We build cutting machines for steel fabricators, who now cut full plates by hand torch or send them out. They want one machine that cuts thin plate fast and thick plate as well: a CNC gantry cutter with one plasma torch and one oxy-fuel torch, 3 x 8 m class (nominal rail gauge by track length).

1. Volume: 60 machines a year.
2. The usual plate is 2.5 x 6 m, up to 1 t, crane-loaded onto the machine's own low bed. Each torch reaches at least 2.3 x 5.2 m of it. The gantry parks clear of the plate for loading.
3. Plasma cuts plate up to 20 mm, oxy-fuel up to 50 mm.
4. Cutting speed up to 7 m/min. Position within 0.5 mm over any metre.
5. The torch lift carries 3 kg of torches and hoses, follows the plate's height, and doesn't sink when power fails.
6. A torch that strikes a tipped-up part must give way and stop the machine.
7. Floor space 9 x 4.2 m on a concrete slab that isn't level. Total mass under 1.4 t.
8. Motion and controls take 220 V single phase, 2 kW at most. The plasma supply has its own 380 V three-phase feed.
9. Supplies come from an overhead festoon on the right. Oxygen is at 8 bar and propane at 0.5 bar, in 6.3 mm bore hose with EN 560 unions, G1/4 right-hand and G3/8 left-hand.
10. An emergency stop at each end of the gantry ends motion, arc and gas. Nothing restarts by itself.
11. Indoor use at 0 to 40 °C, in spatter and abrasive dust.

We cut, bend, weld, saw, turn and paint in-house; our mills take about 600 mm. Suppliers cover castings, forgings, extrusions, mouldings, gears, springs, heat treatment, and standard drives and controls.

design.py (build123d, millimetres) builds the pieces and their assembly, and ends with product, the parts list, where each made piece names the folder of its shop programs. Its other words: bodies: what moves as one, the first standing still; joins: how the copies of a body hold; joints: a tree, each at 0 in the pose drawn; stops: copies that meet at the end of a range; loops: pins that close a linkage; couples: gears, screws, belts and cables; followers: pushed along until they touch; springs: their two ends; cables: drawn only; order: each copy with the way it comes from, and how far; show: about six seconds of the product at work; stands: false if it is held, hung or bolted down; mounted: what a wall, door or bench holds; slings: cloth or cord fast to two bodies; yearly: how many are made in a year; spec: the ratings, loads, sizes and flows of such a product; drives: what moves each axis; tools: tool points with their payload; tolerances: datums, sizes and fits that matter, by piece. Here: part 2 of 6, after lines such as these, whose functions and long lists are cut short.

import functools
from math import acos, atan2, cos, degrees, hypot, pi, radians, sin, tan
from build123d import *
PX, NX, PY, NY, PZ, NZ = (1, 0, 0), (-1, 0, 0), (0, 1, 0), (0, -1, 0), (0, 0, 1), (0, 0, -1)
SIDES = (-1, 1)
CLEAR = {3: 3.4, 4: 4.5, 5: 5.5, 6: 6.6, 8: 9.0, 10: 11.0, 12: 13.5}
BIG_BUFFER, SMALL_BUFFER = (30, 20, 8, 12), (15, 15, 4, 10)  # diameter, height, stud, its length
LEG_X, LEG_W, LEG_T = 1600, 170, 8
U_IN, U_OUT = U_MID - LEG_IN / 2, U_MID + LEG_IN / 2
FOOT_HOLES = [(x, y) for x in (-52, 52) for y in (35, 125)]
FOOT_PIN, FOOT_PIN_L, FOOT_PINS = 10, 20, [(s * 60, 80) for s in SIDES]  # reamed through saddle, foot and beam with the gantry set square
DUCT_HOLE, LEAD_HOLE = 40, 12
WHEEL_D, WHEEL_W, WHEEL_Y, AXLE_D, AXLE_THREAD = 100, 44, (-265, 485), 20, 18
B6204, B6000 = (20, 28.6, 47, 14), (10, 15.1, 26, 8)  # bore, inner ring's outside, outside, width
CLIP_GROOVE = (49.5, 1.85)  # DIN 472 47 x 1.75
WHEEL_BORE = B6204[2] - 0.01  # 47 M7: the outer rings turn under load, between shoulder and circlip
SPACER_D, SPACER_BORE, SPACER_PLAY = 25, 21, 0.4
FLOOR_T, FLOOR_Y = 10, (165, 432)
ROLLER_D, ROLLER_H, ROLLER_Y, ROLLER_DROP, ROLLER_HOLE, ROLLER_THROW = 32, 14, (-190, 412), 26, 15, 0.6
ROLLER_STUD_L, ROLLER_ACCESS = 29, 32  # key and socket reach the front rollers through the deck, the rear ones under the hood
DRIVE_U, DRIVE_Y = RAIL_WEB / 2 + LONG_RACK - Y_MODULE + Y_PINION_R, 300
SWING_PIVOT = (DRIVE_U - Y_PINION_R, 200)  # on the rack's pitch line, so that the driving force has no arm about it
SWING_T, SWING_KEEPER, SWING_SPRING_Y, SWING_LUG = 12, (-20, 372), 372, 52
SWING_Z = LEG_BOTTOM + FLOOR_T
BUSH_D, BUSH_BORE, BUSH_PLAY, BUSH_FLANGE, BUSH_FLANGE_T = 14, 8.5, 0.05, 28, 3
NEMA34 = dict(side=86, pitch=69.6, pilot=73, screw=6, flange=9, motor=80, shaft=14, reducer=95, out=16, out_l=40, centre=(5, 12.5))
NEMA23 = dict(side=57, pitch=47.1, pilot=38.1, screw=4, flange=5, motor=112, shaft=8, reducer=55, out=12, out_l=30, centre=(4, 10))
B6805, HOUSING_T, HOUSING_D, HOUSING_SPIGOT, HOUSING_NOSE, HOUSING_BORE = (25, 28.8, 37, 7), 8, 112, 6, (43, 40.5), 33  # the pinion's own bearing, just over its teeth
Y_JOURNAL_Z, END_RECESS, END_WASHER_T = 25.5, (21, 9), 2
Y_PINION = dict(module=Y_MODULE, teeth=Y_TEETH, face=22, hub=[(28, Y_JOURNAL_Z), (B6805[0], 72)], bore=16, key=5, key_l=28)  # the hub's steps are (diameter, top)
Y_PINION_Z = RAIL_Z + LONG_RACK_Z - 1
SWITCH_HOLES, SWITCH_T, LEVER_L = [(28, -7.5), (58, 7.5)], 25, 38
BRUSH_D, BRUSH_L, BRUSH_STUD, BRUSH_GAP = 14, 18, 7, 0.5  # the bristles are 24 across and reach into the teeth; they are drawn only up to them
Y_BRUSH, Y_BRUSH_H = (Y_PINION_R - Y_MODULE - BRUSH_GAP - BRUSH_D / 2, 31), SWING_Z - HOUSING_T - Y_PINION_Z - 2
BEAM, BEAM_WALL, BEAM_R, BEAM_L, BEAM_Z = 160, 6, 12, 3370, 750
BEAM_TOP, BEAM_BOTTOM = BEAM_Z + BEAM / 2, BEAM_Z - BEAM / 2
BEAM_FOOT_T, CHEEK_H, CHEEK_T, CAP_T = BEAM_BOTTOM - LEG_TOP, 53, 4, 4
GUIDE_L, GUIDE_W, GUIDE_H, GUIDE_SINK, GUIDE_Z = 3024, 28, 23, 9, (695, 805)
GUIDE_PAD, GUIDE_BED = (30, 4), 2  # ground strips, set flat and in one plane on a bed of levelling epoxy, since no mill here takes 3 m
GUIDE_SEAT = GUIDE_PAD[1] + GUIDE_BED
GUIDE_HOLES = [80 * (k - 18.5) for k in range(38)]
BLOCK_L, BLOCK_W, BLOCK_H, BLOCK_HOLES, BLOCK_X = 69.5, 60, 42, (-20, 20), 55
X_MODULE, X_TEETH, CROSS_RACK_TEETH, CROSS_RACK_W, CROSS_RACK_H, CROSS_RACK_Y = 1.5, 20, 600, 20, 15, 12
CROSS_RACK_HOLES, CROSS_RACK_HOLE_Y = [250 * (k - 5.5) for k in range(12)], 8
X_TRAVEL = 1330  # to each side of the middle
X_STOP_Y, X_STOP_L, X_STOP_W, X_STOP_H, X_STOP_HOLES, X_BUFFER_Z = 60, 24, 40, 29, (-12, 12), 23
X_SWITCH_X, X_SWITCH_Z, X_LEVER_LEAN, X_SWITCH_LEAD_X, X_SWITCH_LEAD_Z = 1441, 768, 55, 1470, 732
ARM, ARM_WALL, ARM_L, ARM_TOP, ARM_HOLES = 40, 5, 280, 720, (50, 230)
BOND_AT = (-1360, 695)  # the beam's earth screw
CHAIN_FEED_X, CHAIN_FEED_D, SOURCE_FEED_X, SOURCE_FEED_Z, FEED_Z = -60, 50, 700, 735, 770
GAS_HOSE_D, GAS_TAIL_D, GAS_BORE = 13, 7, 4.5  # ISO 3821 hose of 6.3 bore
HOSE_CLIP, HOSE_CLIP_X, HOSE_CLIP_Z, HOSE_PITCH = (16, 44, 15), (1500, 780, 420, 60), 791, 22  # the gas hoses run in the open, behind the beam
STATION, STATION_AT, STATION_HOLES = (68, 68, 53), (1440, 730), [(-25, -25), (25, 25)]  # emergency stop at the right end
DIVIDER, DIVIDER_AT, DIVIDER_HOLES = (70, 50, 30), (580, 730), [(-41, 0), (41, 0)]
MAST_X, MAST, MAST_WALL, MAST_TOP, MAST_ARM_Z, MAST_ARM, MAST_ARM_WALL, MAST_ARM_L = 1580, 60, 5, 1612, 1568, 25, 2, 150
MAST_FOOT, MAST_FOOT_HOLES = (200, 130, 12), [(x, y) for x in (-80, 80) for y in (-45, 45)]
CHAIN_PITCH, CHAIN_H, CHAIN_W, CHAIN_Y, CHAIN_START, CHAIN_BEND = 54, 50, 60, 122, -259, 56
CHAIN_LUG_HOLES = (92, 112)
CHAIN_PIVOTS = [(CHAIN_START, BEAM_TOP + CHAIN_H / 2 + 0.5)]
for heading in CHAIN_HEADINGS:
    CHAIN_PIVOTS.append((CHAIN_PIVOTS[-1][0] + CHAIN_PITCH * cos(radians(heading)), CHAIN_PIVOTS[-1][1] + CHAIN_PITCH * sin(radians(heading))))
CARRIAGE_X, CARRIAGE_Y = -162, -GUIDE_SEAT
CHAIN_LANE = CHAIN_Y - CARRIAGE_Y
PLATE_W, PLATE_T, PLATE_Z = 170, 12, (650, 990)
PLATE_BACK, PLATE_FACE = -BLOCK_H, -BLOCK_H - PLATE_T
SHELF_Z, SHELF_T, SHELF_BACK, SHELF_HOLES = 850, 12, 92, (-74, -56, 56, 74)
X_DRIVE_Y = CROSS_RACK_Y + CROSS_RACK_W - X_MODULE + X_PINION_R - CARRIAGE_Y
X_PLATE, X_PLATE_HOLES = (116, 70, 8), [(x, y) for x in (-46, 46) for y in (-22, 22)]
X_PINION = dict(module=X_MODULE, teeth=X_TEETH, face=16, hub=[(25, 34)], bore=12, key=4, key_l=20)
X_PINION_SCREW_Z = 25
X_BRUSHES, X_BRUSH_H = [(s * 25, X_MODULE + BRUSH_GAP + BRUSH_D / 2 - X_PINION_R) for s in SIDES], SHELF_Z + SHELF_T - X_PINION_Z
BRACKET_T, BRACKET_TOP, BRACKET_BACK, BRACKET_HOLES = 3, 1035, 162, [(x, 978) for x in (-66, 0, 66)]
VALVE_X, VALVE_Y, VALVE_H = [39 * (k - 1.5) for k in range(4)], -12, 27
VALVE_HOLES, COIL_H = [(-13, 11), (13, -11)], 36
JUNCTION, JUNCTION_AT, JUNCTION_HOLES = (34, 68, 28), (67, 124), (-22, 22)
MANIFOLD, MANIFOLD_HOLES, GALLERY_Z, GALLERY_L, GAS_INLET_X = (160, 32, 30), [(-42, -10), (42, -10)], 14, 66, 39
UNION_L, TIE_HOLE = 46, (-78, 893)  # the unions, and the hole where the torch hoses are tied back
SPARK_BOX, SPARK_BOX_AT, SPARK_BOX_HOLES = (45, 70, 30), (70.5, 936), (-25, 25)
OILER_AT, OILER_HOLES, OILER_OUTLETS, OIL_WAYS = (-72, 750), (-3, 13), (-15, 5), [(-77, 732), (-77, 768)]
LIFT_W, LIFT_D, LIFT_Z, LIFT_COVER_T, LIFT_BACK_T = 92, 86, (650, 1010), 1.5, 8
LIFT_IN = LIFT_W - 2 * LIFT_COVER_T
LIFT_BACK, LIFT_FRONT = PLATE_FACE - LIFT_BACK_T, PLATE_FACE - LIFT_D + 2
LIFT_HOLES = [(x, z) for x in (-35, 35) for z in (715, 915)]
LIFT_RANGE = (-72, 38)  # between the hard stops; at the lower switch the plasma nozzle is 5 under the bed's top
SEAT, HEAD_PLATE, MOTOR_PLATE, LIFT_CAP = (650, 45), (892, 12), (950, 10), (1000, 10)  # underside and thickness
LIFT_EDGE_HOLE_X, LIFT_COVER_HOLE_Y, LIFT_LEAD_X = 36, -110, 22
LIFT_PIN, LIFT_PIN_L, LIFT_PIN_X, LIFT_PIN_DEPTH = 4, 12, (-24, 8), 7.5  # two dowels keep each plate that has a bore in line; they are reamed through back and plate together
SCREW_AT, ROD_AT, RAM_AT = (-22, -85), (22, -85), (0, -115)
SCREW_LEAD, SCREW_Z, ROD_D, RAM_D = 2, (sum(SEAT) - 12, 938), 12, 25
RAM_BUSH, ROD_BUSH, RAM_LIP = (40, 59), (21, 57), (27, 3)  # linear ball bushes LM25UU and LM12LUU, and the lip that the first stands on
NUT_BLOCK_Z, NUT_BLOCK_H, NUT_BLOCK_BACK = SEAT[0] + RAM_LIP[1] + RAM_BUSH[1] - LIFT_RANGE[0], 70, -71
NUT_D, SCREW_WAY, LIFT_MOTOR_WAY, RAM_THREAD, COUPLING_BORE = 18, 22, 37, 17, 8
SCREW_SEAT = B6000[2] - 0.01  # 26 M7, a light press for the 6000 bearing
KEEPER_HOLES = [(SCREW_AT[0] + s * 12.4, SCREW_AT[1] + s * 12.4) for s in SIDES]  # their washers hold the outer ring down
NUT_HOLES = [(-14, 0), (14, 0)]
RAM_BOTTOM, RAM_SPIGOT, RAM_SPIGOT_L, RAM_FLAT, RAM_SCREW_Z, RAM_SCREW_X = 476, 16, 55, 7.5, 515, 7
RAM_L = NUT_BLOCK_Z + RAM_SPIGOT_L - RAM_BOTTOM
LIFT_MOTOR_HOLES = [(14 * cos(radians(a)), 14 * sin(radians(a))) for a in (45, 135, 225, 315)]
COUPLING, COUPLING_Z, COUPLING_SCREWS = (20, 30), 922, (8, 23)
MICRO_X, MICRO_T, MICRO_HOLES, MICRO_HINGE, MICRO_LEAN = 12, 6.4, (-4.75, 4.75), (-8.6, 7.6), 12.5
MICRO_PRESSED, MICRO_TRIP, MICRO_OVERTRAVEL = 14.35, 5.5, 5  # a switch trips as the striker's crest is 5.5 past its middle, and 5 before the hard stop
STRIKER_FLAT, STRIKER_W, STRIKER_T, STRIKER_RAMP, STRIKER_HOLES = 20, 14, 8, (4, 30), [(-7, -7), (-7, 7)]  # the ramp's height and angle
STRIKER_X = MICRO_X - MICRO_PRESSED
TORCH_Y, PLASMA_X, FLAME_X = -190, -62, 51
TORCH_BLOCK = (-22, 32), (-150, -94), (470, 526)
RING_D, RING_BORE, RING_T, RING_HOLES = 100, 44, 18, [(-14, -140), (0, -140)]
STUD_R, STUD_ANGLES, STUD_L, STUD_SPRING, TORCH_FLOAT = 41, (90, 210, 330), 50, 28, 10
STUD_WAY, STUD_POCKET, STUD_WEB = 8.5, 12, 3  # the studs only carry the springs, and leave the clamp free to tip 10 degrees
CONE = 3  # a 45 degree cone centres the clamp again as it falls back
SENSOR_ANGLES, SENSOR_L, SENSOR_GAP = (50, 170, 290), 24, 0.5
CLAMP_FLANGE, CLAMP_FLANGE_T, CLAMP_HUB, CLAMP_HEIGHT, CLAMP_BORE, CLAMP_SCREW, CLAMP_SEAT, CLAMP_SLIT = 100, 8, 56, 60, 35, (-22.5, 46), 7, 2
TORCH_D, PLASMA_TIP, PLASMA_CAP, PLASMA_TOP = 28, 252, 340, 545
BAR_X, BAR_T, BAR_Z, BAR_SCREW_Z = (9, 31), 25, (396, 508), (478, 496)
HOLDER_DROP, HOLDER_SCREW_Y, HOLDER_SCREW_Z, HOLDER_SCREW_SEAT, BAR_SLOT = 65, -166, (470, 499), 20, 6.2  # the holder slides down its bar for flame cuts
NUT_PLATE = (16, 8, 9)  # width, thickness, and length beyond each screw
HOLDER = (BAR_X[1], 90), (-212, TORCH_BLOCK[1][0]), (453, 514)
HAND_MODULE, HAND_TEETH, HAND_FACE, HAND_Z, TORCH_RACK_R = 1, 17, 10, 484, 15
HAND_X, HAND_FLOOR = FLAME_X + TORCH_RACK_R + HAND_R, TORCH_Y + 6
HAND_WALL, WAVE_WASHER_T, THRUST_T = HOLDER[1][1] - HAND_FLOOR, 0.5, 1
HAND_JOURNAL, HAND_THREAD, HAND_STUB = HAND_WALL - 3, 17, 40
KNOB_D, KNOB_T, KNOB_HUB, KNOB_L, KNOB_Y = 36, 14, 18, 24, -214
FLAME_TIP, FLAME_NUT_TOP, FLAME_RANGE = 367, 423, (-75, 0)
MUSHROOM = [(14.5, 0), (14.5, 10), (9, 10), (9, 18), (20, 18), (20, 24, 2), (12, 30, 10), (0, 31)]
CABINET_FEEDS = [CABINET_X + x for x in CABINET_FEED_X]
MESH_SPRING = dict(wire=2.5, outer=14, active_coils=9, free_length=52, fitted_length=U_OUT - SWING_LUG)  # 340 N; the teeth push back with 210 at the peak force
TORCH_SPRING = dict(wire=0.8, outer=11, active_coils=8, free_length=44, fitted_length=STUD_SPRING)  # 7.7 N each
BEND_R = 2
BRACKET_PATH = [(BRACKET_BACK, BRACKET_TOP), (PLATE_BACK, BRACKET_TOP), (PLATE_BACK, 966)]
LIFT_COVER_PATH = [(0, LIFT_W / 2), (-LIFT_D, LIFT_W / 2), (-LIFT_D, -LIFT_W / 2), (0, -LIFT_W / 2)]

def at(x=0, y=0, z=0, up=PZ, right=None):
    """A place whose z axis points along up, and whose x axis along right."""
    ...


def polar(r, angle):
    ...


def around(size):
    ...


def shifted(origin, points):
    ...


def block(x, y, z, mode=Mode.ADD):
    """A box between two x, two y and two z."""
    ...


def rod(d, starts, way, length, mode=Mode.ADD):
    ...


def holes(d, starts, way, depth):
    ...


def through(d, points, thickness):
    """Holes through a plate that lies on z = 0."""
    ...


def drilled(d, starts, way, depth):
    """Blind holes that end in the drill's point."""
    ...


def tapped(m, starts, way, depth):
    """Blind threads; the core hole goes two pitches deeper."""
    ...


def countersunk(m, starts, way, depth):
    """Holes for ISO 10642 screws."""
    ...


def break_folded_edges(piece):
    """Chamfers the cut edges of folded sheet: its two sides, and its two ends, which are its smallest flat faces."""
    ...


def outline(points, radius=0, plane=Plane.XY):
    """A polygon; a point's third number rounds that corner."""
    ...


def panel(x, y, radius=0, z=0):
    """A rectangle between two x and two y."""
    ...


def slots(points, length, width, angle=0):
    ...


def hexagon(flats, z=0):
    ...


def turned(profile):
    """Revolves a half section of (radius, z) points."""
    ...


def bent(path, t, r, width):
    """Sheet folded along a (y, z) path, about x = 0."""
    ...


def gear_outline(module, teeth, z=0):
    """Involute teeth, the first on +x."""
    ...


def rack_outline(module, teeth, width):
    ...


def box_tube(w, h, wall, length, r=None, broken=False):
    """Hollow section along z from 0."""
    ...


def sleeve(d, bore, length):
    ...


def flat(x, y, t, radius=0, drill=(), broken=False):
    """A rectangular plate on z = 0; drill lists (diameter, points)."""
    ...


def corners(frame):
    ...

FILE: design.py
WHEEL_SEAT = (WHEEL_W / 2 - B6204[3], WHEEL_W / 2 + B6204[3])
WHEEL_THROAT = 40


def make_wheel():
    r, seat, groove = WHEEL_D / 2, WHEEL_BORE / 2, CLIP_GROOVE[0] / 2
    with BuildPart() as wheel:  # seat for two 6204 bearings, groove for a DIN 472 circlip
        turned([(WHEEL_THROAT / 2, 0), (r - 1, 0), (r, 1), (r, WHEEL_W - 1), (r - 1, WHEEL_W), (seat + 1, WHEEL_W), (seat, WHEEL_W - 1), (seat, WHEEL_SEAT[1] + CLIP_GROOVE[1]),
                (groove, WHEEL_SEAT[1] + CLIP_GROOVE[1]), (groove, WHEEL_SEAT[1]), (seat, WHEEL_SEAT[1]), (seat, WHEEL_SEAT[0]), (WHEEL_THROAT / 2, WHEEL_SEAT[0])])
    return wheel.part


def make_circlip():
    with BuildPart() as clip:
        add(sleeve(CLIP_GROOVE[0], 42, 1.75))
        block((15, 30), (-4, 4), (0, 2), Mode.SUBTRACT)
    return clip.part


def make_axle():
    with BuildPart() as axle:
        rod(AXLE_D - 0.02, [(0, 0, 0)], PZ, LEG_W)
        chamfer(axle.edges().filter_by(GeomType.CIRCLE), 1)
        tapped(8, [(0, 0, 0)], PZ, AXLE_THREAD)
        tapped(8, [(0, 0, LEG_W)], NZ, AXLE_THREAD)
    return axle.part


def make_short_spacer():
    return sleeve(SPACER_D, SPACER_BORE, -U_IN - B6204[3])


def make_long_spacer():
    return sleeve(SPACER_D, SPACER_BORE, U_OUT - B6204[3] - SPACER_PLAY)


def make_roller_stud():
    with BuildPart() as stud:  # its shoulder is on z = 0
        turned([(0, -ROLLER_DROP - 2), (10.5, -ROLLER_DROP - 2), (10.5, -ROLLER_DROP - 0.1), (8, -ROLLER_DROP - 0.1), (8, ROLLER_H - ROLLER_DROP + 0.1), (10.5, ROLLER_H - ROLLER_DROP + 0.1), (10.5, 0), (6, 0), (6, ROLLER_STUD_L - 1), (5, ROLLER_STUD_L), (0, ROLLER_STUD_L)])
        rod(ROLLER_HOLE - 0.04, [(0, ROLLER_THROW, 0)], PZ, FLOOR_T - 0.5)  # the eccentric, turned to close the roller on the rail
        extrude(hexagon(6, ROLLER_STUD_L), amount=-6, mode=Mode.SUBTRACT)
    return stud.part


def make_swing_plate():
    edge = U_OUT - 4
    with BuildPart() as plate:
        extrude(outline([(SWING_PIVOT[0] - 20, 180), (SWING_PIVOT[0] + 20, 180), (edge, 250), (edge, 351), (SWING_LUG, 351), (SWING_LUG, 392), (-46, 392), (-46, 350), (-2, 250)], 3), amount=SWING_T, dir=PZ)
        through(BUSH_D, [SWING_PIVOT], SWING_T)
        through(21, [(SWING_KEEPER[0] - 1.4, SWING_KEEPER[1] - 0.4)], SWING_T)
        through(NEMA34["pilot"], [(DRIVE_U, DRIVE_Y)], SWING_T)
        through(CLEAR[6], [(DRIVE_U + x, DRIVE_Y + y) for x, y in corners(NEMA34)], SWING_T)
        tapped(6, [(SWING_LUG, SWING_SPRING_Y, SWING_T / 2)], NX, 20)
    return plate.part


BUSH_L = SWING_T + 0.4


def make_pivot_bush():
    r = (BUSH_D - BUSH_PLAY) / 2
    with BuildPart() as bush:
        turned([(BUSH_BORE / 2, 0), (r - 0.5, 0), (r, 0.5), (r, BUSH_L), (BUSH_FLANGE / 2, BUSH_L), (BUSH_FLANGE / 2, BUSH_L + BUSH_FLANGE_T), (BUSH_BORE / 2, BUSH_L + BUSH_FLANGE_T)])
    return bush.part


def coil(spring):
    return sleeve(spring["outer"], spring["outer"] - 2 * spring["wire"], spring["fitted_length"])


def make_mesh_spring():
    return coil(MESH_SPRING)


def keyway_depth(pinion):
    return pinion["bore"] / 2 + 0.4 * pinion["key"] + 0.3


def drive_pinion(p):
    length = p["hub"][-1][1]
    with BuildPart() as pinion:
        extrude(gear_outline(p["module"], p["teeth"]), amount=p["face"])
        for d, top in p["hub"]:
            rod(d, [(0, 0, 0)], PZ, top)
        holes(p["bore"], [(0, 0, 0)], PZ, length)
        block((0, keyway_depth(p)), around(p["key"]), (0, length), Mode.SUBTRACT)
    return pinion.part


def make_long_pinion():
    with BuildPart() as pinion:  # an end screw draws it against the shaft's collar
        add(drive_pinion(Y_PINION))
        holes(END_RECESS[0], [(0, 0, 0)], PZ, END_RECESS[1])
    return pinion.part


HOUSING_SEAT = (B6805[2] - 0.01, Y_PINION_Z + Y_JOURNAL_Z + B6805[3] - SWING_Z)  # 37 M7, and its shoulder


def make_pinion_housing():
    spigot, nose, end, seat, bore = NEMA34["pilot"] / 2 - 0.02, HOUSING_NOSE[0] / 2, -HOUSING_NOSE[1], HOUSING_SEAT[0] / 2, HOUSING_BORE / 2
    with BuildPart() as housing:  # it centres in the same bore as the reducer
        turned([(bore, HOUSING_SPIGOT), (spigot - 0.5, HOUSING_SPIGOT), (spigot, HOUSING_SPIGOT - 0.5), (spigot, 0), (HOUSING_D / 2, 0), (HOUSING_D / 2, -HOUSING_T),
                (nose, -HOUSING_T), (nose, end), (seat + 0.5, end), (seat, end + 0.5), (seat, HOUSING_SEAT[1]), (bore, HOUSING_SEAT[1])])
        block(around(NEMA34["side"]), around(NEMA34["side"]), (end, HOUSING_SPIGOT), Mode.INTERSECT)
        holes(CLEAR[6], [(x, y, 0) for x, y in corners(NEMA34)], NZ, HOUSING_T)
        tapped(5, [(a * Y_BRUSH[0], b * Y_BRUSH[1], -HOUSING_T) for a in SIDES for b in SIDES], PZ, 8)  # two for the brushes of either side
    return housing.part


def rack_brush(length):
    with BuildPart() as brush:  # its stud is M5, its seat z = 0
        rod(5, [(0, 0, 0)], NZ, BRUSH_STUD)
        extrude(hexagon(8), amount=5)
        rod(4, [(0, 0, 0)], PZ, length)
        rod(BRUSH_D, [(0, 0, length - BRUSH_L)], PZ, BRUSH_L)
    return brush.part


def make_cross_pinion():
    with BuildPart() as pinion:
        add(drive_pinion(X_PINION))
        holes(5, [(0, 0, X_PINION_SCREW_Z)], PY, X_PINION["hub"][0][0])
    return pinion.part


# ---------------------------------------------------------------- beam

X_STOP_X = X_TRAVEL + PLATE_W / 2 + SMALL_BUFFER[1]
BEAM_ENDS = BEAM_L / 2 - CAP_T


def make_beam():
    face, top = -BEAM / 2, BEAM / 2
    on_face = lambda points: [(x, face, z - BEAM_Z) for x, z in points]
    on_back = lambda points: [(x, top, z - BEAM_Z) for x, z in points]
    on_top = lambda points: [(x, y + face, top) for x, y in points]
    with BuildPart() as beam:  # about its own middle
        add(at(-BEAM_ENDS, up=PX) * box_tube(BEAM, BEAM, BEAM_WALL, 2 * BEAM_ENDS, BEAM_R))
        holes(6, on_face([(x, z) for x in GUIDE_HOLES for z in GUIDE_Z]), PY, BEAM_WALL)
        holes(LEAD_HOLE, on_face([(s * X_SWITCH_LEAD_X, X_SWITCH_LEAD_Z) for s in SIDES]), PY, BEAM_WALL)
        holes(5, on_top([(x, CROSS_RACK_Y + CROSS_RACK_HOLE_Y) for x in CROSS_RACK_HOLES]), NZ, BEAM_WALL)
        holes(5, on_top([(CHAIN_START + x, CHAIN_Y) for x in CHAIN_LUG_HOLES]), NZ, BEAM_WALL)
        holes(6, on_top([(s * (X_STOP_X + X_STOP_L / 2), X_STOP_Y + y) for s in SIDES for y in X_STOP_HOLES]), NZ, BEAM_WALL)
        holes(6, on_top([(MAST_X + x, BEAM / 2 + y) for x, y in MAST_FOOT_HOLES]), NZ, BEAM_WALL)
        holes(CHAIN_FEED_D, on_top([(CHAIN_FEED_X, CHAIN_Y)]), NZ, BEAM_WALL)
        holes(DUCT_HOLE, [(s * LEG_X, 0, -top) for s in SIDES], PZ, BEAM_WALL)
        holes(FOOT_PIN, [(s * LEG_X + x, y + face, -top) for s in SIDES for x, y in FOOT_PINS], PZ, BEAM_WALL)
        holes(DUCT_HOLE, on_back([(x, FEED_Z) for x in CABINET_FEEDS]), NY, BEAM_WALL)
        holes(6, on_back([BOND_AT]), NY, BEAM_WALL)
        holes(4, on_back([*((x, HOSE_CLIP_Z) for x in HOSE_CLIP_X), *shifted(STATION_AT, STATION_HOLES), *shifted(DIVIDER_AT, DIVIDER_HOLES)]), NY, BEAM_WALL)
        holes(LEAD_HOLE, on_back([STATION_AT]), NY, BEAM_WALL)
        holes(CHAIN_FEED_D, on_back([(SOURCE_FEED_X, SOURCE_FEED_Z)]), NY, BEAM_WALL)
    return beam.part


def make_guide_pad():
    width, t = GUIDE_PAD
    return flat(around(GUIDE_L), around(width), t, drill=[(6, [(x, 0) for x in GUIDE_HOLES])])


def make_guide_bed():
    edge = BEAM_Z + BEAM / 2 - BEAM_R - GUIDE_Z[1]  # it takes up the welded tube's bow and twist
    return flat(around(GUIDE_L), (-GUIDE_PAD[0] / 2, edge), GUIDE_BED, drill=[(6, [(x, 0) for x in GUIDE_HOLES])])


def make_switch_pad():
    return flat((12, 70), (-14, 14), GUIDE_SEAT, 3, [(4, SWITCH_HOLES)])


def make_hose_clip():
    width, length, height = HOSE_CLIP
    with BuildPart() as clip:
        extrude(panel(around(width), around(length), 2), amount=height)
        extrude(Plane.YZ * slots([(s * HOSE_PITCH / 2, 0) for s in SIDES], 2 * GAS_HOSE_D, GAS_HOSE_D, 90), amount=width, both=True, mode=Mode.SUBTRACT)
        through(CLEAR[4], [(0, 0)], height)
    return clip.part


def make_stop_station():
    width, length, height = STATION
    with BuildPart() as box:  # its lead comes in from behind
        extrude(panel(around(width), around(length), 6), amount=height)
        through(CLEAR[4], [(-x, y) for x, y in STATION_HOLES], height)
        holes(9, [(-x, y, 5) for x, y in STATION_HOLES], PZ, height)
        through(16, [(0, 0)], 3)
    return box.part


def make_station_button():
    with BuildPart() as button:
        turned([(0, 0), *MUSHROOM])
    return button.part


def make_voltage_divider():
    width, length, height = DIVIDER
    with BuildPart() as box:
        extrude(panel(around(width), around(length), 4), amount=height)
        extrude(panel(around(width + 24), around(24), 3), amount=5)
        through(CLEAR[4], DIVIDER_HOLES, 5)
    return box.part


def cap_window(wider=0, z=0):
    return panel(around(100 + 2 * wider), around(70 + 2 * wider), 10 + wider, z)


def make_beam_cap():
    with BuildPart() as cap:
        extrude(panel(around(BEAM), around(BEAM), BEAM_R), amount=CAP_T)
        extrude(cap_window(), amount=CAP_T, mode=Mode.SUBTRACT)
    return cap.part


def make_cap_trim():
    with BuildPart() as trim:
        extrude(cap_window(4, -2), amount=CAP_T + 4)
        extrude(cap_window(4), amount=CAP_T, mode=Mode.SUBTRACT)
        extrude(cap_window(), amount=CAP_T)
        extrude(cap_window(-2, -2), amount=CAP_T + 4, mode=Mode.SUBTRACT)
    return trim.part


def make_beam_foot():
    return flat(around(LEG_W), (0, BEAM), BEAM_FOOT_T, drill=[(10, FOOT_HOLES), (FOOT_PIN, FOOT_PINS), (DUCT_HOLE, [(0, BEAM / 2)])])


def make_beam_cheek():
    return flat(around(LEG_W), (0, CHEEK_H), CHEEK_T, 1)


def make_arm():
    with BuildPart() as arm:  # angle along z; what it carries stands on the face y = 0
        extrude(outline([(0, 0), (ARM, 0), (ARM, ARM_WALL), (ARM_WALL, ARM_WALL), (ARM_WALL, ARM), (0, ARM)]), amount=ARM_L, dir=PZ)
        holes(CLEAR[8], [(ARM / 2, 0, z) for z in ARM_HOLES], PY, ARM_WALL)
    return arm.part


def guide_section(play=0):
    w, waist, h = GUIDE_W / 2 + play, 10.5 + play, GUIDE_H + play
    half = [(w, 0), (w, 9 + play), (waist, 12 + play), (waist, 15 - play), (w, 18 - play), (w, h - 1), (w - 1, h)]
    return outline(half + [(-y, z) for y, z in half[::-1]], plane=Plane.YZ)


def make_guide():
    with BuildPart() as guide:  # size 30 low profile rail
        extrude(guide_section(), amount=GUIDE_L / 2, both=True)
        through(7, [(x, 0) for x in GUIDE_HOLES], GUIDE_H)
        holes(11, [(x, 0, GUIDE_H) for x in GUIDE_HOLES], NZ, GUIDE_SINK)
    return guide.part


def make_guide_block():
    with BuildPart() as runner:
        block(around(41.5), around(BLOCK_W), (10, BLOCK_H))
        block(around(BLOCK_L), around(BLOCK_W - 2), (10, BLOCK_H - 1))
        extrude(guide_section(0.05), amount=BLOCK_L, both=True, mode=Mode.SUBTRACT)
        holes(8, [(0, y, BLOCK_H) for y in BLOCK_HOLES], NZ, 12)
    return runner.part


def make_cross_rack():
    with BuildPart() as rack:  # its wide holes let it be set parallel to the upper guide
        extrude(rack_outline(X_MODULE, CROSS_RACK_TEETH, CROSS_RACK_W), amount=CROSS_RACK_H, dir=PZ)
        through(CLEAR[6], [(x, CROSS_RACK_HOLE_Y) for x in CROSS_RACK_HOLES], CROSS_RACK_H)
    return rack.part


def make_cross_stop():
    with BuildPart() as stop:
        block((0, X_STOP_L), around(X_STOP_W), (0, X_STOP_H))
        through(CLEAR[6], [(X_STOP_L / 2, y) for y in X_STOP_HOLES], X_STOP_H)
        tapped(4, [(0, 0, X_BUFFER_Z)], PX, 12)
    return stop.part


def make_mast_foot():
    return flat(around(MAST_FOOT[0]), around(MAST_FOOT[1]), MAST_FOOT[2], 5, [(CLEAR[6], MAST_FOOT_HOLES), (16, [(0, 0)])])


def make_mast():
    return box_tube(MAST, MAST, MAST_WALL, MAST_TOP - BEAM_TOP - MAST_FOOT[2])


def make_mast_arm():
    return box_tube(MAST_ARM, MAST_ARM, MAST_ARM_WALL, MAST_ARM_L)


def make_mast_cap():
    return flat(around(MAST), around(MAST), LEG_T, 2 * MAST_WALL, [(8, [(0, 0)])])


def make_eye_bolt():
    with BuildPart() as eye:  # DIN 580 M8
        rod(20, [(0, 0, 0)], PZ, 6)
        rod(8, [(0, 0, 0)], NZ, 13)
        with Locations(at(0, 0, 18, PY)):
            Torus(14, 4)
    return eye.part


OUTER_CHEEK, INNER_CHEEK = (CHAIN_W / 2 - 4, CHAIN_W / 2), (CHAIN_W / 2 - 8, CHAIN_W / 2 - 4.2)


def chain_half(outer, x, eye):
    """The outer or the inner pair of side plates, clear of the pair that it is pinned to."""
    y = OUTER_CHEEK if outer else INNER_CHEEK
    with BuildPart() as half:
        for s in SIDES:
            block(x, (s * y[0], s * y[1]), around(CHAIN_H))
            rod(CHAIN_H, [(eye, s * y[0], 0)], (0, s, 0), y[1] - y[0])
        holes(CHAIN_H + 0.6, [(eye + (CHAIN_PITCH if outer else -CHAIN_PITCH), -CHAIN_W, 0)], PY, 2 * CHAIN_W)
        holes(10 if outer else 10.2, [(eye, -CHAIN_W, 0)], PY, 2 * CHAIN_W)
    return half.part


def make_chain_link():
    with BuildPart() as link:  # pivots at x = 0 and one pitch on
        add(chain_half(True, (0, CHAIN_PITCH - 19), 0))
        add(chain_half(False, (19, CHAIN_PITCH), CHAIN_PITCH))
        for s in SIDES:
            block((21, CHAIN_PITCH - 21), around(CHAIN_W - 4), (s * (CHAIN_H / 2 - 3), s * CHAIN_H / 2))
    return link.part


def make_chain_pivot():
    with BuildPart() as pivot:  # a cap on each side
        for s in SIDES:
            rod(10, [(0, s * INNER_CHEEK[0], 0)], (0, s, 0), 8)
            rod(17, [(0, s * OUTER_CHEEK[1], 0)], (0, s, 0), 1.5)
    return pivot.part


def chain_end(outer, drop):
    """An end link from its pivot along +x, with a lug that is screwed down, drop below the pivot."""
    y = OUTER_CHEEK if outer else INNER_CHEEK
    with BuildPart() as end:
        for s in SIDES:
            block((0, 84), (s * y[0], s * y[1]), around(CHAIN_H))
            rod(CHAIN_H, [(0, s * y[0], 0)], (0, s, 0), y[1] - y[0])
        block((60, 122), around(2 * y[1]), (-drop, 3 - drop))
        holes(10 if outer else 10.2, [(0, -CHAIN_W, 0)], PY, 2 * CHAIN_W)
        holes(CLEAR[5], [(x, 0, -drop) for x in CHAIN_LUG_HOLES], PZ, 3)
    return end.part


# ---------------------------------------------------------------- cross carriage

def make_carriage_plate():
    with BuildPart() as plate:  # x across, y upward, its face on top
        extrude(panel(around(PLATE_W), PLATE_Z, 4), amount=PLATE_T)
        through(CLEAR[8], [(s * BLOCK_X, z + y) for s in SIDES for z in GUIDE_Z for y in BLOCK_HOLES] + OIL_WAYS, PLATE_T)
        through(CLEAR[6], [TIE_HOLE], PLATE_T)
        through(CLEAR[6], [(x, SHELF_Z + SHELF_T / 2) for x in SHELF_HOLES], PLATE_T)
        through(6, LIFT_HOLES + BRACKET_HOLES, PLATE_T)
        through(4, [*((SPARK_BOX_AT[0], SPARK_BOX_AT[1] + z) for z in SPARK_BOX_HOLES), *((OILER_AT[0] + x, OILER_AT[1]) for x in OILER_HOLES)], PLATE_T)
    return plate.part


def make_shelf():
    with BuildPart() as shelf:
        block(around(PLATE_W), (PLATE_BACK, SHELF_BACK), (0, SHELF_T))
        extrude(panel((-33, 33), (X_DRIVE_Y - 32, X_DRIVE_Y + 32), 7), amount=SHELF_T, mode=Mode.SUBTRACT)
        through(6, [(x, X_DRIVE_Y + y) for x, y in X_PLATE_HOLES], SHELF_T)
        tapped(6, [(x, PLATE_BACK, SHELF_T / 2) for x in SHELF_HOLES], PY, 15)
    return shelf.part


def make_drive_plate():
    with BuildPart() as plate:  # the slots set the pinion's mesh
        extrude(panel(around(X_PLATE[0]), around(X_PLATE[1]), 4), amount=X_PLATE[2])
        extrude(slots(X_PLATE_HOLES, 10, CLEAR[6], 90), amount=X_PLATE[2], mode=Mode.SUBTRACT)
        through(NEMA23["pilot"], [(0, 0)], X_PLATE[2])
        through(5, X_BRUSHES, X_PLATE[2])
        through(CLEAR[4], corners(NEMA23), X_PLATE[2])
    return plate.part


def chain_lug_holes():
    return [(CHAIN_PIVOTS[-1][0] + x - CARRIAGE_X, CHAIN_LANE) for x in CHAIN_LUG_HOLES]


def make_valve_bracket():
    low = BRACKET_TOP - BRACKET_T
    with BuildPart() as bracket:
        bent(BRACKET_PATH, BRACKET_T, BRACKET_T, PLATE_W)
        extrude(panel((-33, 33), (X_DRIVE_Y - 33, X_DRIVE_Y + 33), 4, low), amount=BRACKET_T, mode=Mode.SUBTRACT)
        holes(CLEAR[6], [(x, PLATE_BACK, z) for x, z in BRACKET_HOLES], PY, BRACKET_T)
        holes(CLEAR[5], [(x, VALVE_Y + y, low) for x, y in MANIFOLD_HOLES], PZ, BRACKET_T)
        holes(CLEAR[4], [(JUNCTION_AT[0], JUNCTION_AT[1] + y, low) for y in JUNCTION_HOLES], PZ, BRACKET_T)
        holes(CLEAR[5], [(x, y, low) for x, y in chain_lug_holes()], PZ, BRACKET_T)
    return bracket.part


def make_manifold():
    length, width, height = MANIFOLD
    with BuildPart() as manifold:  # oxygen in the left gallery, fuel in the right; each feeds two valves
        block(around(length), around(width), (0, height))
        for s in SIDES:
            drilled(6, [(s * length / 2, 0, GALLERY_Z)], (-s, 0, 0), GALLERY_L)
            tapped(10, [(s * length / 2, 0, GALLERY_Z)], (-s, 0, 0), 12.5)
            holes(10, [(s * GAS_INLET_X, width / 2, GALLERY_Z)], NY, 10)  # M10 x 1
            drilled(9, [(s * GAS_INLET_X, width / 2, GALLERY_Z)], NY, 14)
        holes(5, [(x, 0, height) for x in VALVE_X], NZ, height - GALLERY_Z)
        tapped(4, [(x + a, b, height) for x in VALVE_X for a, b in VALVE_HOLES], NZ, 9.5)
        tapped(5, [(x, y, 0) for x, y in MANIFOLD_HOLES], PZ, 9)
    return manifold.part


def make_valve():
    with BuildPart() as valve:  # in from below through its own face seal, out by the hose tail
        block((-17, 17), (-15, 15), (0, VALVE_H))
        through(CLEAR[4], VALVE_HOLES, VALVE_H)
        rod(12, [(0, 0, VALVE_H)], PZ, COIL_H - 0.5)
        rod(6, [(0, 0, VALVE_H)], PZ, COIL_H + 6)
        rod(GAS_TAIL_D, [(0, -15, 14)], NY, 20)
        holes(5, [(0, 0, 0)], PZ, 17)
        holes(GAS_BORE, [(0, -35, 14)], PY, 34)
    return valve.part


def make_valve_coil():
    with BuildPart() as coil:
        turned([(6.05, 0), (7, 0), (7, 5), (13, 5), (13, COIL_H - 3), (11, COIL_H), (3.2, COIL_H), (3.2, COIL_H - 0.4), (6.05, COIL_H - 0.4)])
    return coil.part


def gas_union(thread, flats, notched):
    with BuildPart() as union:  # EN 560 nipple, cone, nut and tail; the nut of a left-hand thread is notched
        rod(10, [(0, 0, 0)], NZ, 8)
        extrude(hexagon(17), amount=6)
        rod(thread, [(0, 0, 0)], PZ, 10)
        extrude(hexagon(flats, 10), amount=16)
        rod(GAS_TAIL_D, [(0, 0, 0)], PZ, UNION_L)
        holes(GAS_BORE, [(0, 0, -8)], PZ, UNION_L + 8)
        if notched:
            add(Pos(0, 0, 17) * sleeve(2 * flats, flats + 0.4, 2), mode=Mode.SUBTRACT)
    return union.part


def make_hose_tail():
    return gas_union(13.2, 17, False)


def make_fuel_tail():
    return gas_union(16.7, 19, True)


def make_junction_box():
    w, d, h = JUNCTION
    with BuildPart() as box:
        extrude(panel(around(w), around(d), 4), amount=h)
        chamfer(box.edges().group_by(Axis.Z)[-1], 1)
        holes(4, [(0, y, 0) for y in JUNCTION_HOLES], PZ, 7)
    return box.part


def make_spark_box():
    w, h, t = SPARK_BOX
    return flat(around(w), around(h), t, 4, [(CLEAR[4], [(0, y) for y in SPARK_BOX_HOLES])])


def make_oiler():
    with BuildPart() as oiler:
        block((-24, 20), (-8, 8), (0, 14))
        through(CLEAR[4], [(x, 0) for x in OILER_HOLES], 14)
        rod(9, [(x, -15, 7) for x in OILER_OUTLETS], PY, 30)
        rod(9, [(-24, 0, 7)], NX, 9)
    return oiler.part


# ---------------------------------------------------------------- lifter

LIFT_PLATES = (SEAT, HEAD_PLATE, MOTOR_PLATE, LIFT_CAP)
LIFT_EDGE_HOLES = [(s * LIFT_EDGE_HOLE_X, z + t / 2) for z, t in LIFT_PLATES for s in SIDES]
LIFT_COVER_HOLES = [z + t / 2 for z, t in (SEAT, LIFT_CAP)]
MICRO_Z = [NUT_BLOCK_Z + NUT_BLOCK_H / 2 + end + s * (STRIKER_FLAT / 2 - MICRO_TRIP - MICRO_OVERTRAVEL) for s, end in zip(SIDES, LIFT_RANGE)]
MICRO_SCREWS = [(MICRO_X, z + b) for z in MICRO_Z for b in MICRO_HOLES]
LIFT_PINS = [(x, z + t / 2) for z, t in LIFT_PLATES[:3] for x in LIFT_PIN_X]
ROD_Z = (SEAT[0] + SEAT[1] - 12, HEAD_PLATE[0] + 6)


def make_lifter_back():
    with BuildPart() as plate:  # x across, y upward; it lies on the carriage plate with z = 0
        extrude(panel(around(LIFT_IN), LIFT_Z), amount=LIFT_BACK_T)
        through(CLEAR[6], LIFT_HOLES, LIFT_BACK_T)
        through(2, MICRO_SCREWS, LIFT_BACK_T)
        through(LIFT_PIN, LIFT_PINS, LIFT_BACK_T)
        countersunk(5, [(x, z, 0) for x, z in LIFT_EDGE_HOLES], PZ, LIFT_BACK_T)
    return plate.part


def lifter_plate(level, cover_holes=False):
    t = level[1]
    lead_way = [(LIFT_LEAD_X + 6, LIFT_BACK), (LIFT_LEAD_X + 6, LIFT_BACK - 8, 4.5), (LIFT_LEAD_X - 6, LIFT_BACK - 8, 4.5), (LIFT_LEAD_X - 6, LIFT_BACK)] if level != SEAT else []
    with BuildPart() as plate:
        extrude(outline([(-LIFT_IN / 2, LIFT_FRONT, 3), (LIFT_IN / 2, LIFT_FRONT, 3), (LIFT_IN / 2, LIFT_BACK), *lead_way, (-LIFT_IN / 2, LIFT_BACK)]), amount=t, dir=PZ)
        tapped(5, [(s * LIFT_EDGE_HOLE_X, LIFT_BACK, t / 2) for s in SIDES], NY, 10)
        if level != LIFT_CAP:
            drilled(LIFT_PIN - 0.2, [(x, LIFT_BACK, t / 2) for x in LIFT_PIN_X], NY, LIFT_PIN_DEPTH)
            holes(LIFT_PIN, [(x, LIFT_BACK, t / 2) for x in LIFT_PIN_X], NY, LIFT_PIN_DEPTH - 0.5)
        for s in SIDES if cover_holes else ():
            tapped(4, [(s * LIFT_IN / 2, LIFT_COVER_HOLE_Y, t / 2)], (-s, 0, 0), 8)
    return plate.part


def make_lifter_seat():
    t = SEAT[1]
    with BuildPart() as seat:
        add(lifter_plate(SEAT, True))
        through(RAM_LIP[0], [RAM_AT], t)
        holes(RAM_BUSH[0], [(*RAM_AT, RAM_LIP[1])], PZ, t)
        holes(ROD_D, [(*SCREW_AT, t), (*ROD_AT, t)], NZ, 12)
        drilled(11, [(*SCREW_AT, t), (*ROD_AT, t)], NZ, 14)
    return seat.part


def make_bearing_plate():
    t = HEAD_PLATE[1]
    with BuildPart() as plate:
        add(lifter_plate(HEAD_PLATE))
        through(SCREW_WAY, [SCREW_AT], t)
        holes(SCREW_SEAT, [(*SCREW_AT, t)], NZ, B6000[3])
        through(4, KEEPER_HOLES, t)
        holes(ROD_D, [(*ROD_AT, 0)], PZ, ROD_Z[1] - HEAD_PLATE[0])
    return plate.part


def make_motor_plate():
    t = MOTOR_PLATE[1]
    with BuildPart() as plate:
        add(lifter_plate(MOTOR_PLATE))
        through(SCREW_WAY, [SCREW_AT], t)
        through(CLEAR[3], [(SCREW_AT[0] + x, SCREW_AT[1] + y) for x, y in LIFT_MOTOR_HOLES], t)
    return plate.part


def make_lifter_cap():
    with BuildPart() as plate:
        add(lifter_plate(LIFT_CAP, True))
        through(LIFT_MOTOR_WAY, [SCREW_AT], LIFT_CAP[1])
    return plate.part


def make_lifter_cover():
    middle = sum(LIFT_Z) / 2
    with BuildPart() as cover:  # its length lies along x
        bent(LIFT_COVER_PATH, LIFT_COVER_T, BEND_R, LIFT_Z[1] - LIFT_Z[0])
        break_folded_edges(cover)
        holes(CLEAR[4], [(z - middle, LIFT_COVER_HOLE_Y - PLATE_FACE, -LIFT_W) for z in LIFT_COVER_HOLES], PZ, 2 * LIFT_W)
    return cover.part


def make_nut_block():
    h = NUT_BLOCK_H
    with BuildPart() as nut_block:
        block((-41, 41), (LIFT_FRONT + 6, NUT_BLOCK_BACK), (0, h))
        through(NUT_D, [SCREW_AT], h)
        through(ROD_BUSH[0], [ROD_AT], h)
        through(CLEAR[8], [RAM_AT], h)
        holes(RAM_SPIGOT, [(*RAM_AT, 0)], PZ, RAM_SPIGOT_L + 1)
        holes(14, [(*RAM_AT, h)], NZ, 8.5)
        tapped(4, [(SCREW_AT[0] + x, SCREW_AT[1] + y, 0) for x, y in NUT_HOLES], PZ, 11)
        holes(6, [(RAM_AT[0], LIFT_FRONT + 6, 25)], PY, RAM_AT[1] - LIFT_FRONT - 6)
        tapped(3, [(STRIKER_X + x, NUT_BLOCK_BACK, h / 2 + z) for x, z in STRIKER_HOLES], NY, 9.5)
    return nut_block.part


def make_striker():
    drop, angle = STRIKER_RAMP
    crest, end = STRIKER_FLAT / 2, STRIKER_FLAT / 2 + drop / tan(radians(angle))
    with BuildPart() as cam:  # its crest is x = 0; it passes beside the switches, so it can't crush them
        extrude(outline([(-STRIKER_W, -end), (-drop, -end), (0, -crest), (0, crest), (-drop, end), (-STRIKER_W, end)]), amount=STRIKER_T, dir=PZ)
        countersunk(3, [(x, y, STRIKER_T) for x, y in STRIKER_HOLES], NZ, STRIKER_T)
    return cam.part


def ball_bush(size, shaft):
    d, length = size
    with BuildPart() as bush:
        rod(d - 0.04, [(0, 0, 0)], PZ, length)
        chamfer(bush.edges().filter_by(GeomType.CIRCLE), d / 50)
        holes(shaft + 0.02, [(0, 0, 0)], PZ, length)
    return bush.part


def make_lead_screw():
    low, high, collar = 0, SCREW_Z[1] - SCREW_Z[0], HEAD_PLATE[0] + HEAD_PLATE[1] - B6000[3] - SCREW_Z[0]
    with BuildPart() as screw:  # M10 above the bearing; the Tr12 x 2 thread is drawn plain
        turned([(0, low + 0.5), (3.98, low + 0.5), (3.98, 13), (6, 13), (6, collar), (5, collar), (5, collar + 18), (4, collar + 18), (4, high), (0, high)])
        block((3, 5), (-4, 4), (high - 15, high), Mode.SUBTRACT)
    return screw.part


def make_lead_nut():
    with BuildPart() as nut:  # the flange's seat is z = 0
        extrude(slots([(0, 0)], 38, 22), amount=-5)
        rod(NUT_D - 0.04, [(0, 0, 0)], PZ, 28)
        holes(12.1, [(0, 0, -5)], PZ, 33)
        holes(CLEAR[4], [(x, y, 0) for x, y in NUT_HOLES], NZ, 5)
    return nut.part


def make_guide_rod():
    with BuildPart() as guide:
        rod(ROD_D, [(0, 0, 0)], PZ, ROD_Z[1] - ROD_Z[0] - 0.2)
        chamfer(guide.edges().filter_by(GeomType.CIRCLE), 0.5)
    return guide.part

def make_ram():
    r, shoulder, spigot = RAM_D / 2, RAM_L - RAM_SPIGOT_L, RAM_SPIGOT / 2 - 0.01
    with BuildPart() as ram:
        turned([(0, 0), (r - 1, 0), (r, 1), (r, shoulder), (spigot, shoulder), (spigot, RAM_L - 1), (spigot - 1, RAM_L), (0, RAM_L)])
        tapped(8, [(0, 0, RAM_L)], NZ, RAM_THREAD)
        block(around(RAM_D), (-RAM_D, -RAM_FLAT), (RAM_SCREW_Z - RAM_BOTTOM - 6, RAM_SCREW_Z - RAM_BOTTOM + 6), Mode.SUBTRACT)
    return ram.part


def make_coupling():
    d, length = COUPLING
    with BuildPart() as coupling:  # its helical cut is drawn as a waist
        add(sleeve(d, COUPLING_BORE, length))
        add(Pos(0, 0, 12) * sleeve(d, d - 2, 7), mode=Mode.SUBTRACT)
        holes(4, [(d / 2, 0, z) for z in COUPLING_SCREWS], NX, d / 2)
    return coupling.part


def make_lift_motor():
    with BuildPart() as motor:  # its face on z = 0, the shaft points down
        turned([(4.05, -2.5), (10.98, -2.5), (10.98, 0), (18, 0), (18, 26.5), (17.6, 26.5), (17.6, 82), (16, 83.5), (6.5, 83.5), (6.5, 88), (0, 88), (0, 10), (4.05, 10)])
        holes(3, [(x, y, 0) for x, y in LIFT_MOTOR_HOLES], PZ, 7)
        for s in SIDES:
            block((s * 13 - 0.4, s * 13 + 0.4), (-2, 2), (83, 90))
    return motor.part


def make_lift_motor_shaft():
    with BuildPart() as shaft:
        rod(8, [(0, 0, 9.9)], NZ, 29.9)
        block((3, 5), (-4, 4), (-20, -5), Mode.SUBTRACT)
    return shaft.part


def make_microswitch():
    with BuildPart() as switch:  # the lever lies toward +y, the solder tags toward -y
        block((-9.9, 9.9), (-2.9, 7.3), (0, MICRO_T))
        through(2.35, [(x, 0) for x in MICRO_HOLES], MICRO_T)
        holes(1.3, [(*MICRO_HINGE, 1.3)], PZ, 3.8)
        for x in (-8, 0.8, 8):
            block((x - 0.25, x + 0.25), (-9.3, -2.9), (1.6, 4.8))
    return switch.part


def make_microswitch_leaf():
    with BuildPart() as leaf:  # from its hinge along +x, with its roller
        rod(1.2, [(0, 0, -1.8)], PZ, 3.6)
        block((0, 16), around(0.3), around(3.6))
        for s in SIDES:
            block((15, 17), (0, 4.2), (s * 1.5, s * 1.8))
        rod(4.8, [(16, 3.4, -1.5)], PZ, 3)
    return leaf.part


def make_boot():
    length, folds = SEAT[0] - TORCH_BLOCK[2][1], 10
    wave = [(20 if k % 2 else 14.5, 4 + (length - 8) * k / (2 * folds)) for k in range(2 * folds + 1)]
    with BuildPart() as boot:  # sewn glass cloth with a flat cuff at each end
        turned([(20, 0), (20, 1), (14.5, 1), *wave, (14.5, length - 1), (20, length - 1), (20, length), (13.5, length), *[(r - 1, z) for r, z in wave[::-1]], (13.5, 0)])
    return boot.part


# ---------------------------------------------------------------- torch holders and torches

def make_torch_block():
    x, y, z = TORCH_BLOCK
    with BuildPart() as torch_block:
        block(x, y, z)
        holes(RAM_D, [(*RAM_AT, z[0])], PZ, z[1] - z[0])
        holes(6, [(s * RAM_SCREW_X, y[0], RAM_SCREW_Z) for s in SIDES], PY, RAM_AT[1] - y[0] - 3)
        holes(CLEAR[6], [(sum(BAR_X) / 2, y[0], level) for level in BAR_SCREW_Z], PY, y[1] - y[0])
        tapped(6, [(*p, z[0]) for p in RING_HOLES], PZ, 14)
    return torch_block.part


STUD_HOLES, SENSOR_HOLES = ([polar(STUD_R, a) for a in angles] for angles in (STUD_ANGLES, SENSOR_ANGLES))


def make_collision_ring():
    tab = [(PLASMA_X, -160), (-30, -129, 8), (8, -129, 4), (8, -151, 4), (-8, -151, 6), (-25, -185), (PLASMA_X, -185)]
    with BuildPart() as ring:
        rod(RING_D, [(0, 0, 0)], PZ, RING_T)
        extrude(outline([(x - PLASMA_X, y - TORCH_Y, *r) for x, y, *r in tab]), amount=RING_T, dir=PZ)
        fillet([e for e in ring.edges().filter_by(Axis.Z) if abs(hypot(e.center().X, e.center().Y) - RING_D / 2) < 0.01 and e.center().Y > 1], 7)
        through(RING_BORE, [(0, 0)], RING_T)
        chamfer(ring.edges(Select.LAST).filter_by(GeomType.CIRCLE).sort_by(Axis.Z)[-1], CONE)
        through(CLEAR[6], [(x - PLASMA_X, y - TORCH_Y) for x, y in RING_HOLES], RING_T)
        through(8, SENSOR_HOLES, RING_T)  # M8 x 1
        tapped(4, [(*p, RING_T) for p in STUD_HOLES], NZ, 11.5)
    return ring.part


CONE_R = RING_BORE / 2 - 0.02


def make_torch_clamp():
    bore, hub, (y, z) = CLAMP_BORE / 2, CLAMP_HUB / 2, CLAMP_SCREW
    with BuildPart() as clamp:
        turned([(bore, -CONE), (CONE_R, -CONE), (CONE_R + CONE, 0), (CLAMP_FLANGE / 2, 0), (CLAMP_FLANGE / 2, CLAMP_FLANGE_T), (hub, CLAMP_FLANGE_T),
                (hub, CLAMP_HEIGHT - 1), (hub - 1, CLAMP_HEIGHT), (bore + 0.5, CLAMP_HEIGHT), (bore, CLAMP_HEIGHT - 0.5)])
        through(STUD_WAY, STUD_HOLES, CLAMP_FLANGE_T)
        holes(STUD_POCKET, [(*p, STUD_WEB) for p in STUD_HOLES], PZ, CLAMP_FLANGE_T - STUD_WEB)
        holes(10, [(CLAMP_SEAT, y, z)], PX, hub)
        holes(CLEAR[5], [(0, y, z)], PX, hub)
        holes(5, [(0, y, z)], NX, hub)
        block(around(CLAMP_SLIT), (-CLAMP_FLANGE, 0), (-CONE, CLAMP_HEIGHT), Mode.SUBTRACT)
    return clamp.part


SLEEVE_COLLAR = (42, 5)


def make_torch_sleeve():
    r, top = CLAMP_BORE / 2, CLAMP_HEIGHT + SLEEVE_COLLAR[1]
    with BuildPart() as liner:
        turned([(TORCH_D / 2, 0), (r - 0.5, 0), (r, 0.5), (r, CLAMP_HEIGHT), (SLEEVE_COLLAR[0] / 2, CLAMP_HEIGHT), (SLEEVE_COLLAR[0] / 2, top), (TORCH_D / 2, top)])
        block(around(CLAMP_SLIT), (-CLAMP_FLANGE, 0), (0, top), Mode.SUBTRACT)
    return liner.part


def make_stud_spring():
    return coil(TORCH_SPRING)


def make_plasma_torch():
    cap, top = PLASMA_CAP - PLASMA_TIP, PLASMA_TOP - PLASMA_TIP
    with BuildPart() as torch:  # from the tip up; the cap screws on at M24
        turned([(4, 40), (12, 40), (12, cap), (TORCH_D / 2, cap), (TORCH_D / 2, top - 8), (9, top), (4, top)])
    return torch.part


def make_plasma_cap():
    cap = PLASMA_CAP - PLASMA_TIP
    with BuildPart() as retainer:
        turned([(8, 10), (13, 10), (16, 15), (16, cap), (12, cap), (12, 14), (8, 14)])
    return retainer.part


def make_plasma_nozzle():
    with BuildPart() as nozzle:
        turned([(0.9, 0), (3, 0), (8, 9), (8, 14), (11.5, 14), (11.5, 24), (6, 24), (6, 10), (0.9, 3)])
    return nozzle.part


def make_swirl_ring():
    return sleeve(20, 9, 16)


def make_electrode():
    with BuildPart() as electrode:
        turned([(0, 8), (2, 8), (4.5, 13), (4.5, 40), (4, 40), (4, 50), (0, 50)])
    return electrode.part


SLOT_Y, SLOT_Z = HOLDER_SCREW_Y - TORCH_BLOCK[1][0], (HOLDER_SCREW_Z[0] - HOLDER_DROP, HOLDER_SCREW_Z[1])


def make_holder_bar():
    with BuildPart() as bar:
        block(BAR_X, (-BAR_T, 0), BAR_Z)
        extrude(Plane.YZ * slots([(SLOT_Y, sum(SLOT_Z) / 2)], SLOT_Z[1] - SLOT_Z[0] + BAR_SLOT, BAR_SLOT, 90), amount=BAR_X[1], mode=Mode.SUBTRACT)
        holes(6, [(sum(BAR_X) / 2, 0, z) for z in BAR_SCREW_Z], NY, -SLOT_Y)
    return bar.part


def make_nut_plate():
    width, t, end = NUT_PLATE
    return flat(around(width), (HOLDER_SCREW_Z[0] - end, HOLDER_SCREW_Z[1] + end), t, 3, [(6, [(0, z) for z in HOLDER_SCREW_Z])])


HOLDER_BORE, HOLDER_KEYWAY, HAND_POCKET, HAND_SHAFT = TORCH_D + 0.1, (8.1, TORCH_RACK_R + 1.3), 20, 10


def make_flame_holder():
    x, y, z = HOLDER
    with BuildPart() as holder:
        extrude(outline([(x[0], y[0], 14), (x[1], y[0], 4), (x[1], y[1], 4), (x[0], y[1])], plane=Plane.XY.offset(z[0])), amount=z[1] - z[0], dir=PZ)
        holes(HOLDER_BORE, [(FLAME_X, TORCH_Y, z[0])], PZ, z[1] - z[0])
        block((FLAME_X, FLAME_X + HOLDER_KEYWAY[1]), [TORCH_Y + w for w in around(HOLDER_KEYWAY[0])], z, Mode.SUBTRACT)
        holes(HAND_POCKET, [(HAND_X, y[0], HAND_Z)], PY, HAND_FLOOR + THRUST_T - y[0])
        holes(HAND_SHAFT, [(HAND_X, y[0], HAND_Z)], PY, y[1] - y[0])
        holes(CLEAR[6], [(x[0], HOLDER_SCREW_Y, level) for level in HOLDER_SCREW_Z], PX, HOLDER_SCREW_SEAT)
        holes(11, [(x[0] + HOLDER_SCREW_SEAT, HOLDER_SCREW_Y, level) for level in HOLDER_SCREW_Z], PX, x[1] - x[0])
    return holder.part


def make_hand_pinion():
    r, tail = HAND_SHAFT / 2 - 0.02, -HAND_JOURNAL - HAND_THREAD
    with BuildPart() as pinion:  # the teeth stand on z = 0; M8 at the lower end
        turned([(0, tail), (3.2, tail), (4, tail + 0.8), (4, -HAND_JOURNAL), (r, -HAND_JOURNAL), (r, HAND_FACE + HAND_STUB - 0.5), (r - 0.5, HAND_FACE + HAND_STUB), (0, HAND_FACE + HAND_STUB)])
        extrude(gear_outline(HAND_MODULE, HAND_TEETH), amount=HAND_FACE)
    return pinion.part


def make_handwheel():
    r, neck = KNOB_D / 2, KNOB_L - KNOB_T
    with BuildPart() as knob:  # knurled rim
        turned([(0, 0), (KNOB_HUB / 2, 0), (KNOB_HUB / 2, neck), (r - 1, neck), (r, neck + 1), (r, KNOB_L - 1.5), (r - 1.5, KNOB_L), (0, KNOB_L)])
        holes(HAND_SHAFT, [(0, 0, 0)], PZ, KNOB_L)
        holes(4, [(KNOB_HUB / 2, 0, neck / 2)], NX, KNOB_HUB / 2)
    return knob.part


FLAME_HEAD = HOLDER[2][1] - FLAME_RANGE[0]
FLAME_INLETS = [(-8, 5), (8, 5), (0, -9)]
TORCH_RACK_TEETH = 48
